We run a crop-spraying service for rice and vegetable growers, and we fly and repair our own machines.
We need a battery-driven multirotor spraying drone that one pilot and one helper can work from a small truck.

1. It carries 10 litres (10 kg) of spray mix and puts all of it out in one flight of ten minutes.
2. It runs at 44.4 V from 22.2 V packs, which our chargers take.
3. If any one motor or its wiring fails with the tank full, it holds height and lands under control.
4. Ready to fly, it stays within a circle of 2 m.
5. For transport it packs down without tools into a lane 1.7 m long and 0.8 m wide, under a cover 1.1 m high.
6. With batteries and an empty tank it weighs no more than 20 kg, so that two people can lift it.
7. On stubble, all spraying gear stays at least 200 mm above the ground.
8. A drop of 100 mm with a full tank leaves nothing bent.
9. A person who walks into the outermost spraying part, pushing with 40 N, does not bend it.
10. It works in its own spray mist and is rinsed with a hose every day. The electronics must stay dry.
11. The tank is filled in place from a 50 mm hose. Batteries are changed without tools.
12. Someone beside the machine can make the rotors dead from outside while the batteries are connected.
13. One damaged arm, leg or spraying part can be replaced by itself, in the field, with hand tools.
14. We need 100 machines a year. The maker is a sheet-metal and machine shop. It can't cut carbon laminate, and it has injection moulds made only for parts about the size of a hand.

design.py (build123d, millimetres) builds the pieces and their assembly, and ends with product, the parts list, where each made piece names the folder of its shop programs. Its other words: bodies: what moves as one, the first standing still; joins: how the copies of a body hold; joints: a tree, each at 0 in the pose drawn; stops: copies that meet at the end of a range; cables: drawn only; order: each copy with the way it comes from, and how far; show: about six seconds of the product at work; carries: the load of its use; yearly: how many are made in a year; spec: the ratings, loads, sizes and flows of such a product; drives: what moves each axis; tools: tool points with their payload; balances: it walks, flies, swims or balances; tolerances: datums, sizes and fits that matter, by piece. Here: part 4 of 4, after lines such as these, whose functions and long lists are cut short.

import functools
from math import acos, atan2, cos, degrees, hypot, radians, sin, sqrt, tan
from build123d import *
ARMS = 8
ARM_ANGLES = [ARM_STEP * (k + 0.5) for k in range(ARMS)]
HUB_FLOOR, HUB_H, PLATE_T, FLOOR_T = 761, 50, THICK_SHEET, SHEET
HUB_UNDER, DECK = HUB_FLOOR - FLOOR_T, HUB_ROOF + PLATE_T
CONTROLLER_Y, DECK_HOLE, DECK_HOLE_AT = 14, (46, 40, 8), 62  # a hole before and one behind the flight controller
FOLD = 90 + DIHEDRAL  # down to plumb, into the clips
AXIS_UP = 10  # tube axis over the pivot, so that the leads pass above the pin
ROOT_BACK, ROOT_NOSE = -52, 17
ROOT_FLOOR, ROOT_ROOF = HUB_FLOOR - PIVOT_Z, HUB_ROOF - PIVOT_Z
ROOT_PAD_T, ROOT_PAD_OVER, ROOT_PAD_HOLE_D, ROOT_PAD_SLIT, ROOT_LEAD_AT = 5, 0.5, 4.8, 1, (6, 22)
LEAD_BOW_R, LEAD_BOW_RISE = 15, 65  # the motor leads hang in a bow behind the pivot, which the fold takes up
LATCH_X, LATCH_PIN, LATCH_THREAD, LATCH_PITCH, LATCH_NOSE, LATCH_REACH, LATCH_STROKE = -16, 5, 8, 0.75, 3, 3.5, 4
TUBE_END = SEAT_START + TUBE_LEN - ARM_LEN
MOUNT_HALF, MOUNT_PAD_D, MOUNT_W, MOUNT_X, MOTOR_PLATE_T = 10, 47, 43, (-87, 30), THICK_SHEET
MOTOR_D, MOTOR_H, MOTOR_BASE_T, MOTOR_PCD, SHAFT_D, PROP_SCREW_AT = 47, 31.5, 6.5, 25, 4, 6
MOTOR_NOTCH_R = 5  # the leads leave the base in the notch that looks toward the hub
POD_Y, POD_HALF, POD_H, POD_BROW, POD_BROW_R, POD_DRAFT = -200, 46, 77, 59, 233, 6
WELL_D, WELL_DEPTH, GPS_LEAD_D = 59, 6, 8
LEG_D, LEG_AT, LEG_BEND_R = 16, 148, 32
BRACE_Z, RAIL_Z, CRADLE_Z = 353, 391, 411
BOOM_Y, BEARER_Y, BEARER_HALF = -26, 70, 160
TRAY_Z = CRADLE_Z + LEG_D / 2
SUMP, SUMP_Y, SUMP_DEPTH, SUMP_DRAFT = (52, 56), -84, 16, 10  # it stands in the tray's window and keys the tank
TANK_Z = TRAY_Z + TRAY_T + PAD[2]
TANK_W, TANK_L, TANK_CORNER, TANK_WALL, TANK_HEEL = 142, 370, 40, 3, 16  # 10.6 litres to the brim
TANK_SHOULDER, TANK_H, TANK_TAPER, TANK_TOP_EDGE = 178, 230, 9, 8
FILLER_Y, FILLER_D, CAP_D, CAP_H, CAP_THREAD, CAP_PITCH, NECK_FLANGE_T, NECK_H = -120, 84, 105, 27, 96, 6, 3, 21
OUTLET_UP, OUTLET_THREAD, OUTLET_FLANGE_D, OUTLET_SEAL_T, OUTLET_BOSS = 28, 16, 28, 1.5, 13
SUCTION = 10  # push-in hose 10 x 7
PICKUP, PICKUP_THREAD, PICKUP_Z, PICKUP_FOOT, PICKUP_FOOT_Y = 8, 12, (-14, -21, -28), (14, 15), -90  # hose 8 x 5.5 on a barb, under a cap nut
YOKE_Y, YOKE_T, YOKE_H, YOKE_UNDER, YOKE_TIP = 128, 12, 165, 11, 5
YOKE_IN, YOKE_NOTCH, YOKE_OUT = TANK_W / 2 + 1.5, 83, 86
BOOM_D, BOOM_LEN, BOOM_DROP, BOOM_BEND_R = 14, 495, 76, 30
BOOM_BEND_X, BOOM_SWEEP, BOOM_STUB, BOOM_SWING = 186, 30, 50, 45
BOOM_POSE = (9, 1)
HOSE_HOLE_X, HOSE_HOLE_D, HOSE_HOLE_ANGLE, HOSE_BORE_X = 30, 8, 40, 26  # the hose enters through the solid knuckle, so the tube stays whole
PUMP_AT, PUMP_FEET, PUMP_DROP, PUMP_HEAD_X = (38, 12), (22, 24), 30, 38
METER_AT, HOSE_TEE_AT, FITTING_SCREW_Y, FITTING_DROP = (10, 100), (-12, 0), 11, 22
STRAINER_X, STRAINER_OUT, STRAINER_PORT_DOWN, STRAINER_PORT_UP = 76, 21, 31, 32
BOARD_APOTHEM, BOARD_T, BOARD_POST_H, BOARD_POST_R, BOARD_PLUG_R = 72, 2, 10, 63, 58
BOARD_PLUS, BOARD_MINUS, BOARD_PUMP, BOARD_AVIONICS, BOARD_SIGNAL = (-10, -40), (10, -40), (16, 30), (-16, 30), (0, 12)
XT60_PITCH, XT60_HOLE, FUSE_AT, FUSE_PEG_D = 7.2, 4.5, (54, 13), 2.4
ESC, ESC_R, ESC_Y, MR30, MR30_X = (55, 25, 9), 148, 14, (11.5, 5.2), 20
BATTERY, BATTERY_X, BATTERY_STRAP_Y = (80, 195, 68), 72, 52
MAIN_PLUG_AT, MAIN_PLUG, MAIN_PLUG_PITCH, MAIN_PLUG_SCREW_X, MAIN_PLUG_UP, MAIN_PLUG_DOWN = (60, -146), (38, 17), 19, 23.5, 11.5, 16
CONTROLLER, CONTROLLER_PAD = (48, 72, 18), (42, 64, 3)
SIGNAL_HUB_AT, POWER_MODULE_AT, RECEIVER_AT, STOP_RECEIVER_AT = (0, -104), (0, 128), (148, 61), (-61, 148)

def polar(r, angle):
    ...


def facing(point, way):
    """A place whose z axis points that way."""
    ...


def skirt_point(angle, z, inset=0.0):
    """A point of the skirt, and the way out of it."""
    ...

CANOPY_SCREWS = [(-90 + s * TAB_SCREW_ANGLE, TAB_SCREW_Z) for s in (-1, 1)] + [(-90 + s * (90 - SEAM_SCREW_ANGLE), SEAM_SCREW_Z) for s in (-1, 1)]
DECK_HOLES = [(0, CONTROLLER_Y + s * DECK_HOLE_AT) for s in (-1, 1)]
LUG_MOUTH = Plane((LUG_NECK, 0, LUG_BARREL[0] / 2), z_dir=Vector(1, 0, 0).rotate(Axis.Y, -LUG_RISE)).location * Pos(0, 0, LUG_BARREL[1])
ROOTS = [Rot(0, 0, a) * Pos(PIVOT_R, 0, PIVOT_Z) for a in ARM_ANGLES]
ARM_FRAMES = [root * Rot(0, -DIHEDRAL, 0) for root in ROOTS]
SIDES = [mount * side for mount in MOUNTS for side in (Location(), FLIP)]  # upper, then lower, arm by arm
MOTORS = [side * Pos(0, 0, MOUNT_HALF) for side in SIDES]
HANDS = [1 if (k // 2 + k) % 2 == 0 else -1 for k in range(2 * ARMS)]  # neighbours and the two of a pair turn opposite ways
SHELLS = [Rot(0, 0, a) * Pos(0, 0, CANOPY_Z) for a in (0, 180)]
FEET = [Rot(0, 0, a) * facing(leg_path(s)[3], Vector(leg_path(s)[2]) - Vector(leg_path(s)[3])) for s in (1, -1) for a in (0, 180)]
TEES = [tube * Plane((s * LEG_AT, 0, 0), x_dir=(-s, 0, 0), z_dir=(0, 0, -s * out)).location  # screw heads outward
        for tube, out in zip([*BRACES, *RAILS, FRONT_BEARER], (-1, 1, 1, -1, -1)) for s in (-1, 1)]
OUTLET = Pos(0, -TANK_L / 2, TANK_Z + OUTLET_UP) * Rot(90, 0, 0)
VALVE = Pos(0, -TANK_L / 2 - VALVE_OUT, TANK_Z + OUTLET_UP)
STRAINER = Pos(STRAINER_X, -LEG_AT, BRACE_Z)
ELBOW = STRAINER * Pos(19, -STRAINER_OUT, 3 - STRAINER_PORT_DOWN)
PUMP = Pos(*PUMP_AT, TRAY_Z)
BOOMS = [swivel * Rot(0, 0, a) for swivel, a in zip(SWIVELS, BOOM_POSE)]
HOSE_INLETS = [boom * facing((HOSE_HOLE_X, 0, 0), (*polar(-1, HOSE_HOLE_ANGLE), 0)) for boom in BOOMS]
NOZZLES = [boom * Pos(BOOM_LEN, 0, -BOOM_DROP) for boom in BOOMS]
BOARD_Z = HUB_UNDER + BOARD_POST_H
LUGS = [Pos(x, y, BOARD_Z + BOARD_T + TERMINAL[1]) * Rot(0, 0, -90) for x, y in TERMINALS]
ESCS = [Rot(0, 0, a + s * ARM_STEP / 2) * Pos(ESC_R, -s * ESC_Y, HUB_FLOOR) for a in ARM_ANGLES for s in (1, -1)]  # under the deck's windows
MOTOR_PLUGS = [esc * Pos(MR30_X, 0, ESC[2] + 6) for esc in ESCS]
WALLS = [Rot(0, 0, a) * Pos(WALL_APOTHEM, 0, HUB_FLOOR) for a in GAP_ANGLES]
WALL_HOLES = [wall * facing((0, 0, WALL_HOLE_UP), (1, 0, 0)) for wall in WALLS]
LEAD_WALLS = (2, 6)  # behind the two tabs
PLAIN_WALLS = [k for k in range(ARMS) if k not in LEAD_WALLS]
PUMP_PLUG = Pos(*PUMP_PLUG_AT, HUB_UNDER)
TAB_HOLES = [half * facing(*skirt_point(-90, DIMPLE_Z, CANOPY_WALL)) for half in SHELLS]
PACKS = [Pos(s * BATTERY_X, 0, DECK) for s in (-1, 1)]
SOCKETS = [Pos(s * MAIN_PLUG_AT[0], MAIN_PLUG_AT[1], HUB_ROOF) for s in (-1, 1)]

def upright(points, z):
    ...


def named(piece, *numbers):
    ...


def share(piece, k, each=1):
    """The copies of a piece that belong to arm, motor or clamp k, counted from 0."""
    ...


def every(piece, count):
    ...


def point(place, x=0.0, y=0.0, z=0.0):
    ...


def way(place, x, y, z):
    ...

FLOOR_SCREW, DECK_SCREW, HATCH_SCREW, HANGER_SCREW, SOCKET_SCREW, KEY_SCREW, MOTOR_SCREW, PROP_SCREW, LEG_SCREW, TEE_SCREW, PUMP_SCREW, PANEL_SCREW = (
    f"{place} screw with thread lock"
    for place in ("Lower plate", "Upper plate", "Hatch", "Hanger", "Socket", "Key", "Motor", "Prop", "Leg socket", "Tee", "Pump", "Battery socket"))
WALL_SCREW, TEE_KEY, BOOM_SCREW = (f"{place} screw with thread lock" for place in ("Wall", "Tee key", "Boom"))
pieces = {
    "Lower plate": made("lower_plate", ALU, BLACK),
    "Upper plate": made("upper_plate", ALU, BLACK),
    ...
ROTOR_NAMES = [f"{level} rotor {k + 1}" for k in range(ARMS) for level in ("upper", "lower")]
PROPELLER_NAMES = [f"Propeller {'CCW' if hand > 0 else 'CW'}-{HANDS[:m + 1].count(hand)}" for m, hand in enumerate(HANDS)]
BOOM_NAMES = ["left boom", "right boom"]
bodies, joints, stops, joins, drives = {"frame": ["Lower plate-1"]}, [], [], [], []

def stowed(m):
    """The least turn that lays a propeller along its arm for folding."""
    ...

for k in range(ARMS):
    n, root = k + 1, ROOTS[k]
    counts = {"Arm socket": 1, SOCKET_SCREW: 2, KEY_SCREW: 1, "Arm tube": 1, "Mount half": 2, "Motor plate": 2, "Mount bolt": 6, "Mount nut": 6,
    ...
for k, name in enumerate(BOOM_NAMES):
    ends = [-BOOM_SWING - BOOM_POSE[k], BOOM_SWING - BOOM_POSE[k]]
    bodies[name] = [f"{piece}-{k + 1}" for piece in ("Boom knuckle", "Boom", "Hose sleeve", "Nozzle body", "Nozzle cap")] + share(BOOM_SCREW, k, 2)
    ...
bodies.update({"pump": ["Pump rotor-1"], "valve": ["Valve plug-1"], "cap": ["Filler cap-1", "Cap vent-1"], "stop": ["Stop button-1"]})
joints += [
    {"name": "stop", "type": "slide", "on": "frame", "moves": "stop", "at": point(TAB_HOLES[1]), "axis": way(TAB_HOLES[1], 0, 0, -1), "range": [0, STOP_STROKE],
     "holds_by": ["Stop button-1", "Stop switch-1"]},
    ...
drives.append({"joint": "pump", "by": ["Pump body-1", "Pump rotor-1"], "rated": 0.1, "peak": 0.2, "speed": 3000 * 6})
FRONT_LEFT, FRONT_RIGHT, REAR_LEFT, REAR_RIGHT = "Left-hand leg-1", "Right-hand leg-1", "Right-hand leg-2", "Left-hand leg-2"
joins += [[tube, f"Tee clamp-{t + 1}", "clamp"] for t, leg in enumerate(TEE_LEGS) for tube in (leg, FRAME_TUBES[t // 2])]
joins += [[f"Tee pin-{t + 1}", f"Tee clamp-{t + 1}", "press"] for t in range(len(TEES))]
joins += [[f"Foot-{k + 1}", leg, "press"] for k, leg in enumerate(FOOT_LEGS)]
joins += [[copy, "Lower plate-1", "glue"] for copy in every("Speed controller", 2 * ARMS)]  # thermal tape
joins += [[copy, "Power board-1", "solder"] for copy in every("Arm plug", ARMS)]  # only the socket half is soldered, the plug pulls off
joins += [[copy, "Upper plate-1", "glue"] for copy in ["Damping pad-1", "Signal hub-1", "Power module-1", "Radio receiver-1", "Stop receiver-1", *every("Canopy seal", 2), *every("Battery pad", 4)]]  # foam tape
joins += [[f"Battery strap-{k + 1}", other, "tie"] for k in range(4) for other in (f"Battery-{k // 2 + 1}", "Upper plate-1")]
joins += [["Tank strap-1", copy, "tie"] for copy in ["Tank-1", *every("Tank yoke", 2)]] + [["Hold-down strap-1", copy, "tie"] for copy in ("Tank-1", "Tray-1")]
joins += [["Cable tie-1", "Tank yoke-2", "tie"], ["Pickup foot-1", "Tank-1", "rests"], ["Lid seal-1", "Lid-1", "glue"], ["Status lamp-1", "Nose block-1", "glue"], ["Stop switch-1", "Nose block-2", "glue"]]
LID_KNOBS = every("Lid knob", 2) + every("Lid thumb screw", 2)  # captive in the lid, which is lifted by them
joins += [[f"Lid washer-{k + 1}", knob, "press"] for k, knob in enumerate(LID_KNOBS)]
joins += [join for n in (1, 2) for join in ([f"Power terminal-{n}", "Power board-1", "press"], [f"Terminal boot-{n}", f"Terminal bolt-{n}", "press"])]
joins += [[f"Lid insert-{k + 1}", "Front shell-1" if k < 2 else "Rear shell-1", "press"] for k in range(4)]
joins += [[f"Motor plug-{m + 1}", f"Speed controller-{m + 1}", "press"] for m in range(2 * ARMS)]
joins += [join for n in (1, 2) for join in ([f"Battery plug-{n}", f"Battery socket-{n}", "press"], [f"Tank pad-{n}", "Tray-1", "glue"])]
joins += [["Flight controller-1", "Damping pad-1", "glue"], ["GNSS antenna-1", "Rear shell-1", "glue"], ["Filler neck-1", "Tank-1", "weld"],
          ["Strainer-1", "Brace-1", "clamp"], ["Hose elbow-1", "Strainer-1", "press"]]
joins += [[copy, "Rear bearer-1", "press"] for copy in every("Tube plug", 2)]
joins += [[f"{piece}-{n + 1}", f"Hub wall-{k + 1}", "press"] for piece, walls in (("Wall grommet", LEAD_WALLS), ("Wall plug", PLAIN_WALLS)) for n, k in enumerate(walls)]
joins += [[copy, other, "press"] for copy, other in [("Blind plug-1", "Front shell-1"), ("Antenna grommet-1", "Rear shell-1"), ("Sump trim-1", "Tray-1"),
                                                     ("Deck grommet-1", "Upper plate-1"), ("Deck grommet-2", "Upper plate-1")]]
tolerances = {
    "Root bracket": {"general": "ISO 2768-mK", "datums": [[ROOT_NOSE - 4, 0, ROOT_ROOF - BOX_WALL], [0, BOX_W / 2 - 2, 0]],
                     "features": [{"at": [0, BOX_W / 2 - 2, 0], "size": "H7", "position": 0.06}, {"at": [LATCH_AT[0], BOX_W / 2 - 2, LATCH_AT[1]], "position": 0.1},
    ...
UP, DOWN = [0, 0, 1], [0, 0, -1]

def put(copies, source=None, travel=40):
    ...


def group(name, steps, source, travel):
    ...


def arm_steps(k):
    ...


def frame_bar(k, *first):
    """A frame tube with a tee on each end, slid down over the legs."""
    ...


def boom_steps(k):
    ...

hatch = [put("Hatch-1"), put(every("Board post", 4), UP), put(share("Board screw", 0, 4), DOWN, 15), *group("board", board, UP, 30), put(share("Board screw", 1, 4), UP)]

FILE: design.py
walls = [put(every("Hub wall", ARMS), UP, 60), put(share(WALL_SCREW, 0, 2 * ARMS), DOWN, 15),
         *[put(f"{piece}-{n + 1}", way(WALLS[k], -1, 0, 0), 10) for piece, among in (("Wall grommet", LEAD_WALLS), ("Wall plug", PLAIN_WALLS)) for n, k in enumerate(among)],
         *[put(f"Root pad-{k + 1}", way(root, -1, 0, 0), 10) for k, root in enumerate(ROOTS)]]
# The two sockets come with their link and their lugged leads, as one harness
deck = [put("Upper plate-1"), put(every("Deck grommet", 2) + every("Canopy post", 2), UP), put(every("Battery socket", 2), DOWN), put(named("Block screw", 5, 6, 7, 8), DOWN, 15),
        put(every(PANEL_SCREW, 4), UP, 15)]
tray = [put("Tray-1"), put(["Pump body-1", "Pump rotor-1"], DOWN), put(["Flow meter-1", "Hose tee-1"], DOWN), put(every(PUMP_SCREW, 8), UP), put("Tank yoke-1", [0, -1, 0], 50),
        put("Tank yoke-2", [0, 1, 0], 50), put(every("Yoke screw", 4), UP, 15),
        *[put(share(piece, k, 2), [s * side, 0, 0], 30) for k, side in enumerate((-1, 1)) for piece, s in (("Yoke bolt", -1), ("Yoke nut", 1))], put(every("Tank pad", 2) + ["Sump trim-1"], UP)]
gear = [
    put(FRONT_LEFT), *frame_bar(0, put("Strainer-1", [1, 0, 0], 90), put("Hose elbow-1", [1, 0, 0], 20)), put(FRONT_RIGHT, DOWN, 450), *frame_bar(2), *frame_bar(3),
    *group("rear legs", [put(REAR_LEFT), *frame_bar(1), put(REAR_RIGHT, DOWN, 450)], DOWN, 450), *frame_bar(4),
    *[put(share(TEE_KEY, t) + share("Tee pin", t), way(tee, 0, 1, 0), 25) for t, tee in enumerate(TEES)],
    *[put(f"Foot-{k + 1}", way(foot, 0, 0, -1), 30) for k, foot in enumerate(FEET)],
    put(every("Boom saddle", 2) + every("Bearer saddle", 2), UP), put(["Boom bar-1", "Rear bearer-1"], UP), put(every("U-bolt", 2) + every("Saddle bolt", 2), UP, 50), put(every("Saddle nut", 6), DOWN, 20),
    put("Tube plug-1", [-1, 0, 0], 15), put("Tube plug-2", [1, 0, 0], 15),
    {"group": "tray", "steps": tray}, {"put": ["@tray"], "path": [[0, 6, 0], [0, 0, 80]]},
    put(every("Tray bolt", 4), UP), {"put": share("Tray nut", 0, 2), "path": [[0, 0, -15], [0, -40, 0]]}, put(share("Tray nut", 1, 2), DOWN, 20),
]
tank = [put("Tank-1"), put("Outlet seal-1", [0, -1, 0], 10), *group("outlet", [put("Tank outlet-1"), put("Pickup nut-1", [0, 1, 0], 20)], [0, -1, 0], 40),
        put("Pickup foot-1", UP, TANK_H + SUMP_DEPTH), {"put": ["Outlet nut-1"], "path": [[0, TANK_L / 2 + FILLER_Y, 0], [0, 0, TANK_H]]}, put("Filler neck-1", UP, 15),
        put(["Valve body-1", "Valve plug-1"], [0, -1, 0], 20), put(["Filler cap-1", "Cap vent-1"], UP, 30)]

order = [
    put("Lower plate-1"), put("Pump socket-1", DOWN, 20), put("Pump socket nut-1", UP, 20), put(every("Root bracket", ARMS) + every("Hub spacer", 4) + every("Nose block", 2), UP),
    put(every(FLOOR_SCREW, 32) + every("Block screw", 4), DOWN, 15), put(every("Leg socket", 4), DOWN), put(every(LEG_SCREW, 12), UP, 15),
    *group("hatch", hatch, DOWN, 50), put(every(HATCH_SCREW, 4), DOWN, 15), put(every("Speed controller", 2 * ARMS), UP, 60), *walls,
    *group("deck", deck, UP, 40), put(every(DECK_SCREW, 36) + share(WALL_SCREW, 1, 2 * ARMS), UP, 15),
    put(every("Ring lug", 2), UP, 10), *[put(every(piece, 2), UP, 40) for piece in ("Terminal washer", "Terminal bolt", "Terminal boot")],
    put(every("Clip hanger", ARMS), DOWN), put(every(HANGER_SCREW, 2 * ARMS), DOWN), put(every("Arm clip", ARMS), DOWN),
    *group("landing gear", gear, DOWN, 60),
    *[put(share(piece, k, 2), [s * side, 0, 0], 30) for k, side in enumerate((-1, 1)) for piece, s in (("Leg bolt", 1), ("Leg nut", -1))],
    *[put(share(TEE_SCREW, t, 3), way(tee, 0, 1, 0), 20) for t, tee in enumerate(TEES)],  # only now is the frame drawn tight
    put("Pump plug-1", DOWN, 20), {"put": ["Cable tie-1"], "in_place": "tied"},
    {"group": "tank", "steps": tank}, {"put": ["@tank"], "path": [[0, 0, SUMP_DEPTH], [0, -400, 0]]}, {"put": ["Hold-down strap-1"], "in_place": "wound"},
    {"put": ["Tank strap-1"], "in_place": "wound"},
    *[step for k in range(ARMS) for step in arm_steps(k)], *boom_steps(0), *boom_steps(1),
    put(["Damping pad-1", "Signal hub-1", "Power module-1", "Radio receiver-1", "Stop receiver-1", *every("Canopy seal", 2), *every("Battery pad", 4)], UP), put("Flight controller-1", UP),
    put("Status lamp-1", way(TAB_HOLES[0], 0, 0, 1), 20),
    {"group": "front shell", "steps": [put("Front shell-1"), put(named("Lid insert", 1, 2), DOWN, 10), put("Blind plug-1", UP, 10)]},
    {"put": ["@front shell"], "path": [[0, -2, 0], [0, 0, 120]]},
    {"group": "rear shell", "steps": [put("Rear shell-1"), put(named("Lid insert", 3, 4), DOWN, 10), put("Antenna grommet-1", UP, 10), put("GNSS antenna-1", UP, 20)]},
    {"put": ["@rear shell"], "path": [[0, 2, 0], [0, 0, 140]]}, put(["Stop switch-1", "Stop button-1"], way(TAB_HOLES[1], 0, 0, 1), 20),
    *[put(f"Canopy screw-{4 * h + k + 1}", way(half * facing(*skirt_point(*at)), 0, 0, 1), 15) for h, half in enumerate(SHELLS) for k, at in enumerate(CANOPY_SCREWS)],
    put(every("Battery", 2), UP, 120), {"put": every("Battery strap", 4), "in_place": "threaded"}, put(every("Battery plug", 2), UP, 20),  # the straps go through the deck before the packs go in
    *group("lid", [put("Lid-1"), put("Lid seal-1", DOWN, 10), put(LID_KNOBS, UP, 20), put(every("Lid washer", 4), DOWN, 15)], UP, 40),
    *[put(copies, way(MOTORS[m], 0, 0, 1), 20) for m in range(2 * ARMS) for copies in (PROPELLER_NAMES[m], share("Prop cap", m), share(PROP_SCREW, m, 2))],
]

# Electrics and plumbing
#   Hover with a full tank, 27.3 kg on eight discs of 457: 2440 W ideal / figure of merit 0.65 / drives 0.8 = 4680 W, 0.52 N m a rotor at 4300 rpm
#   Main rail 44.4 V, 105 A in that hover and 256 A at full throttle, which is (256 / 105) ** (2 / 3) = 1.8 times the weight, and 1.36
#   times with one arm out and the opposite one idle: two packs in series, each with its own protection and an anti-spark plug of 180 A, 300 A peak;
#   either plug cuts the rail. 6 AWG silicone leads link the two sockets and run to the press-fit terminals J9 and J10 of the varnished power board
#   Motors, 6.6 A each in hover, 10 A with one arm out and 16 A at most: board J1 to J8, each with a 40 A 58 V fuse in a holder, so that a short
#   costs one arm only; twin 2 mm2 lead, one 25 A speed controller each, an MR30 plug, and three phases of 1.5 mm2 in a sleeve through the arm
#   Pump rail 44.4 V 0.9 A: board J11, fused at 2 A, its minus always on the common ground; the signal hub's PWM sets its speed and stops it.
#   Pump and flow meter leave the hub by the sealed plug in the lower plate
#   Avionics rail 5.3 V 3 A: power module, fed from board J12 and fused at 2 A; it feeds the flight controller, and through it all that follows
#   Speed controllers: one PWM lead each from the signal hub, which hangs on the flight controller's CAN port
#   Stop button, outside on the rear tab: it breaks the signal hub's enable, so that no pulse reaches a motor or the pump whatever the flight
#   controller does. It is in while packs and lid are fitted; from afar the radio's motor cut and its failsafe stop the drives,
#   and so does the helper's radio stop, whose receiver lies in the same enable line and takes its 5 V from the button's lead
#   GNSS and compass on CAN, radio receiver on the serial input, flow meter on the pulse input, status lamp on the lamp output
#   Battery voltage: board J13, and a fused tap on the link between the packs, to the flight controller, which so sees each pack
#   Spray: pickup, outlet, valve, suction hose, strainer, pump, flow meter, tee, and a hose through each boom to its nozzle.
#   The two tips give 0.96 L/min at 2 bar and 1.18 at 3; the controller sets the pump's speed by the flow meter
PHASES, TWIN, MAIN_LEAD, SIGNAL, DATA, PUMP_LEAD, HOSE = 5, 3.2, 8.5, 1.5, 2.5, 4, 6
SHEATH, RED_SHEATH, PALE_HOSE = "black rubber", "#c01810 plastic", "#d9d6c8 plastic"
ON_DECK, ON_BOARD, FRONT_HOLE, REAR_HOLE = Pos(0, 0, DECK), Pos(0, 0, BOARD_Z + BOARD_T), *upright(DECK_HOLES, DECK)
EAST, WEST, BACK, AHEAD = [1, 0, 0], [-1, 0, 0], [0, 1, 0], [0, -1, 0]


def via(place, at, heading, body="frame"):
    return [body, point(place, *at), way(place, *heading)]


def cable(d, *through, finish=SHEATH):
    return {"d": d, "finish": finish, "through": list(through)}


def lead_bow(root, y):
    """From the root pad down to the bracket's floor and up over the pivot pin: the slack that the fold takes up."""
    x, z, r = ROOT_BACK - ROOT_PAD_T / 2, ROOT_LEAD_AT[1], LEAD_BOW_R
    rise_x, rise_z = polar(1, LEAD_BOW_RISE)
    run, lift = r * rise_z, r * (1 - rise_x)
    return [via(root, (x, y, z), EAST), via(root, (x + r, y, z - r), DOWN), via(root, (x + 2 * r, y, z - 2 * r), EAST),
            via(root, (x + 2 * r + run, y, z - 2 * r + lift), (rise_x, 0, rise_z)), via(root, (x + 2 * (r + run), y, z - 2 * (r - lift)), EAST)]


def motor_cables(m):
    """Supply and signal to one speed controller; from its plug the phases run in a slack bow over the pivot pin, through the arm, and out of the mount's slot to the motor."""
    k, s = m // 2, -1 if m % 2 else 1
    hub, esc, arm = Rot(0, 0, ARM_ANGLES[k]) * Pos(0, 0, HUB_FLOOR), ESCS[m], f"arm {k + 1}"
    inner, mid, plug, (beside, high) = -ESC[0] / 2, ESC[2] / 2, BOARD_Z + BOARD_T + 20 - HUB_FLOOR, ROOT_LEAD_AT
    goal = (esc * Pos(inner - 30, -s * 5, 44)).position
    lane = (FRONT_HOLE * Pos(19 * cos(radians(ARM_ANGLES[k] + s * 11)), -11, -7)).position
    run = (goal - lane).normalized()
    return [
        cable(TWIN, via(hub, (BOARD_PLUG_R, s * XT60_PITCH / 2, plug), UP), via(hub, (BOARD_PLUG_R + 13, s * 8, plug + 11), (1, s * 0.5, 0)),
              via(esc, (inner - 24, -s * 4, 22), (0.7, s * 0.1, -1)), via(esc, (inner, 0, mid), EAST), finish=RED_SHEATH),
        cable(SIGNAL, via(ON_DECK, (lane.X, SIGNAL_HUB_AT[1] + 22, 7), BACK), via(Pos(lane), (0, -1, 7), (0, 0.3, -1)), via(Pos(lane + run * 8), (0, 0, 0), run),
              via(Pos(goal), (0, 0, 0), run), via(esc, (inner, -s * 8, mid), (1, 0, -0.5))),
        cable(PHASES, via(MOTOR_PLUGS[m], (0, 0, 11), UP), via(esc, (MR30_X, -s * 18, high - ROOT_FLOOR + 2), (0, -s, 0)), *lead_bow(ROOTS[k], s * beside),
              via(ARM_FRAMES[k], (16, s * 3.5, AXIS_UP - 2), EAST, arm), via(SIDES[m], (TUBE_END - 14, 1.5, 3.5), EAST, arm),
              via(SIDES[m], (MOTOR_NOTCH_R - MOTOR_D / 2, 0, MOUNT_HALF + MOTOR_BASE_T / 2), (1, 0, 0.4), arm)),
    ]


def pack_lead(k, pole):
    """One pole of one pack: -1 plus, 1 minus."""
    pin = pole * MAIN_PLUG_PITCH / 2
    return cable(MAIN_LEAD, via(PACKS[k], (pin, -BATTERY[1] / 2, 62), AHEAD), via(SOCKETS[k], (pin, 0, MAIN_PLUG_UP + 16), DOWN), finish=SHEATH if pole > 0 else RED_SHEATH)


def main_lead(k):
    """From the outer pole of a socket to its terminal: plus from the left pack, minus from the right."""
    side = 2 * k - 1
    return cable(MAIN_LEAD, via(SOCKETS[k], (side * MAIN_PLUG_PITCH / 2, MAIN_PLUG[1] / 2, -10), BACK), via(SOCKETS[k], (-side * 20, 40, -10), (-side, 0.5, 0)),
                 via(LUGS[k] * LUG_MOUTH, (0, 0, 0), DOWN), finish=SHEATH if k else RED_SHEATH)


def boom_hose(k, *from_tee):
    boom, name = BOOMS[k], BOOM_NAMES[k]
    return cable(HOSE, *from_tee, via(Pos(0, BOOM_Y, CRADLE_Z) * Rot(0, 0, 180 * (1 - k)), (LEG_AT, -18, -3), EAST),
                 via(HOSE_INLETS[k], (0, 0, 22), DOWN, name), via(HOSE_INLETS[k], (0, 0, 8), DOWN, name), via(boom, (HOSE_HOLE_X + 8, 0, 0), EAST, name),
                 via(boom, (BOOM_LEN - BOOM_BEND_R, 0, 0), EAST, name), via(boom, (BOOM_LEN, 0, -BOOM_BEND_R), DOWN, name), via(NOZZLES[k], (0, 0, -8), DOWN, name))


FRONT_PORTS, REAR_PORTS = (Pos(0, CONTROLLER_Y + s * CONTROLLER[1] / 2, DECK + CONTROLLER_PAD[2] + CONTROLLER[2] / 2) for s in (-1, 1))
HUB_PORTS, MODULE_PORTS, BEHIND_YOKE = ON_DECK * Pos(0, SIGNAL_HUB_AT[1] + 22, 7), ON_DECK * Pos(0, POWER_MODULE_AT[1] - 24, 7), Pos(YOKE_IN, YOKE_Y + YOKE_T / 2, TRAY_Z)
STOP_PORTS = ON_DECK * Pos(STOP_RECEIVER_AT[0] + 22, STOP_RECEIVER_AT[1], 6.5)
METER, HOSE_TEE, PUMP_HEAD = Pos(*METER_AT, TRAY_Z - FITTING_DROP), Pos(*HOSE_TEE_AT, TRAY_Z - FITTING_DROP), PUMP * Pos(PUMP_HEAD_X, 0, -PUMP_DROP)
cables = [lead for m in range(2 * ARMS) for lead in motor_cables(m)] + [pack_lead(k, pole) for k in (0, 1) for pole in (-1, 1)] + [main_lead(0), main_lead(1)]
cables += [
    cable(MAIN_LEAD, via(SOCKETS[0], (MAIN_PLUG[0] / 2, 0, -10), EAST), via(SOCKETS[1], (-MAIN_PLUG[0] / 2, 0, -10), EAST)),  # the link between the packs
    cable(SIGNAL, via(TAB_HOLES[0], (0, 0, -12), DOWN), via(WALL_HOLES[6], (0, 0, 0), DOWN), via(FRONT_HOLE, (0, -14, -13), (0, 1, 0.5)), via(FRONT_HOLE, (6, 2, 0), (0.4, 0.6, 1)),
          via(FRONT_PORTS, (11, 0, 0), BACK)),  # status lamp
    cable(SIGNAL, via(TAB_HOLES[1], (0, 0, -12), DOWN), via(WALL_HOLES[2], (0, 0, 0), DOWN), via(ON_DECK, (0, 158, -12), UP), via(STOP_PORTS, (0, 5.5, 0), WEST)),  # stop button
    cable(SIGNAL, via(STOP_PORTS, (0, -5.5, 0), EAST), via(ON_DECK, (-22.5, 141, -1), (0, -0.3, -1)), via(ON_DECK, (0, 70, -9), AHEAD), via(FRONT_HOLE, (0, 22, -9), AHEAD),
          via(FRONT_HOLE, (0, 0, 0), (0, -1, 0.7)), via(HUB_PORTS, (0, 0, 0), AHEAD)),  # from the radio stop on to the signal hub
    cable(DATA, via(ON_BOARD, (*BOARD_AVIONICS, 16), UP), via(REAR_HOLE, (-9, -4, -3), (0.2, 1, 0.7)), via(MODULE_PORTS, (-5.5, 0, 0), BACK), finish=RED_SHEATH),
    cable(DATA, via(MODULE_PORTS, (5.5, 0, 0), AHEAD), via(REAR_PORTS, (0, 0, 0), AHEAD)),
    cable(DATA, via(FRONT_PORTS, (0, 0, 0), AHEAD), via(ON_DECK, (0, -95, 22), AHEAD), via(ON_DECK, (0, -130, 33), AHEAD), via(ON_DECK, (3, -143, 20), DOWN),
          via(ON_DECK, (5.5, SIGNAL_HUB_AT[1] - 22, 7), BACK)),
    cable(DATA, via(SHELLS[1], (0, POD_Y, POD_H - WELL_DEPTH + 1.2), DOWN), via(SHELLS[1], (0, POD_Y, POD_H - WELL_DEPTH - 4), DOWN), via(ON_DECK, (-6, 165, 36), (0, -1, -0.2)),
          via(REAR_PORTS, (-9, 0, 0), AHEAD)),  # GNSS
    cable(DATA, via(ON_DECK, (RECEIVER_AT[0], RECEIVER_AT[1] + 22, 6.5), BACK), via(ON_DECK, (120, 112, 4), WEST), via(ON_DECK, (44, 112, 4), WEST),
          via(ON_DECK, (24, 90, 8), AHEAD), via(REAR_PORTS, (13, 0, 0), AHEAD)),
    cable(SIGNAL, via(ON_BOARD, (*BOARD_SIGNAL, 10), UP), via(ON_DECK, (-4, -12, -10), AHEAD), via(FRONT_HOLE, (-11, 14, -10), AHEAD), via(FRONT_HOLE, (-11, 4, 1), UP),
          via(FRONT_PORTS, (-11, 0, 0), BACK)),  # battery voltage
    cable(SIGNAL, via(SOCKETS[1], (-MAIN_PLUG_PITCH / 2, MAIN_PLUG[1] / 2, -10), BACK), via(FRONT_HOLE, (6, -12, -8), (-1, 1, 0.3)), via(FRONT_HOLE, (-11, 4, 1), UP),
          via(FRONT_PORTS, (-11, 0, 0), BACK)),  # voltage between the packs
    cable(TWIN, via(ON_BOARD, (*BOARD_PUMP, 16), UP), via(ON_BOARD, (28, 48, 32), (0.6, 1, 0)), via(PUMP_PLUG, (-7, -20, 36), (0.3, 1, 0)), via(PUMP_PLUG, (0, -2, 10), DOWN), finish=RED_SHEATH),
    cable(SIGNAL, via(HUB_PORTS, (5.5, 0, 0), BACK), via(FRONT_HOLE, (7, 0, -2), (0.1, 1, -0.7)), via(FRONT_HOLE, (12, 24, -8), (0.2, 1, 0)), via(PUMP_PLUG, (-3, -20, 40), (0.2, 1, -0.1)),
          via(PUMP_PLUG, (2, 1, 10), DOWN)),  # pump speed
    cable(SIGNAL, via(REAR_PORTS, (9, 0, 0), BACK), via(REAR_HOLE, (12, 0, -2), (0.3, 1, -0.8)), via(PUMP_PLUG, (-12, -14, 34), (1, 1, -0.4)), via(PUMP_PLUG, (-2, 1, 10), DOWN)),  # flow meter
    cable(PUMP_LEAD, via(PUMP_PLUG, (1, -1, -40), DOWN), via(BEHIND_YOKE, (4, 2.5, TANK_H), DOWN), via(BEHIND_YOKE, (4, 2.5, 60), DOWN), via(BEHIND_YOKE, (9, 5, 36), DOWN),
          via(BEHIND_YOKE, (9, 5, -6), DOWN), via(BEHIND_YOKE, (12, -22, -30), AHEAD), via(PUMP_HEAD, (14, 20, 4), AHEAD)),
    cable(DATA, via(PUMP_PLUG, (-1, 2, -40), DOWN), via(BEHIND_YOKE, (2.5, 6.5, TANK_H), DOWN), via(BEHIND_YOKE, (2.5, 6.5, 60), DOWN), via(BEHIND_YOKE, (6.5, 9, 36), DOWN),
          via(BEHIND_YOKE, (6.5, 9, 0), DOWN), via(METER, (56, 36, -2), (-1, -0.3, 0)), via(METER, (11, 11, 2), (-1, -1, 0))),
    cable(PICKUP, via(OUTLET, (0, 0, PICKUP_Z[2]), DOWN), via(Pos(0, PICKUP_FOOT_Y, TANK_Z), (0, -26, OUTLET_UP), BACK),
          via(Pos(0, PICKUP_FOOT_Y, TANK_Z), (0, 0, TANK_WALL - SUMP_DEPTH + PICKUP_FOOT[1]), DOWN), finish=PALE_HOSE),
    cable(SUCTION, via(VALVE, (0, 0, -52), DOWN), via(VALVE, (27, -8, -117), (0.65, -0.2, -1)), via(ELBOW, (-21, -27, -41), (1, 1, 0)), via(ELBOW, (0, 0, -15), UP), finish=PALE_HOSE),
    cable(HOSE, via(STRAINER, (0, 8 - STRAINER_OUT, STRAINER_PORT_UP), BACK), via(PUMP_HEAD, (0, -30, 0), BACK), finish=PALE_HOSE),
    cable(HOSE, via(PUMP_HEAD, (0, 30, 0), BACK), via(METER, (24, 0, 0), WEST)),
    cable(HOSE, via(METER, (-24, 0, 0), WEST), via(METER, (-54, -26, -2), AHEAD), via(HOSE_TEE, (0, 15, 0), AHEAD)),
    boom_hose(0, via(HOSE_TEE, (-15, 0, 0), WEST)),
    boom_hose(1, via(HOSE_TEE, (0, -15, 0), AHEAD), via(HOSE_TEE, (30, -46, 2), EAST)),
]

spread = {name: -BOOM_SWEEP - pose for name, pose in zip(BOOM_NAMES, BOOM_POSE)}
spun = {name: 1080 * hand for name, hand in zip(ROTOR_NAMES, HANDS)}
unlatched = {**{name: spun[name] + stowed(m) for m, name in enumerate(ROTOR_NAMES)}, **{f"latch {k + 1}": LATCH_STROKE for k in range(ARMS)}}
product = {
    "name": "Vandi A1 agricultural spraying drone, coaxial octocopter",
    "yearly": 100,
    "pieces": pieces, "bodies": bodies, "joins": joins, "joints": joints, "stops": stops, "drives": drives, "tolerances": tolerances,
    "tools": [{"on": "Tank-1", "at": [0, 0, TANK_Z + TANK_H / 2], "payload_kg": 10}],
    "carries": [{"on": ["Tank-1"], "newtons": 100}],
    "balances": True,
    "cables": cables, "order": order,
    "show": [
        {"move": {**spread, **spun, "pump": 1080}, "seconds": 3.5, "steady": True},
        {"move": unlatched, "seconds": 0.7},
        {"move": {f"fold {k + 1}": FOLD for k in range(ARMS)}, "seconds": 2},
    ],
    # flows: only the way from the tank through the valve; the rest runs in hoses and bought units
    "spec": {"grams": 15000, "volts": 44.4, "watts": 3600, "run_hours": 0.17, "use": "outdoor", "rpm": 4300,
             "flows": [{"of": "water", "bar": 0.1, "in": point(OUTLET, z=-12), "out": point(VALVE, z=-36), "open": {"valve": 0}, "shut": {"valve": 90}, "bore": 5}]},
}
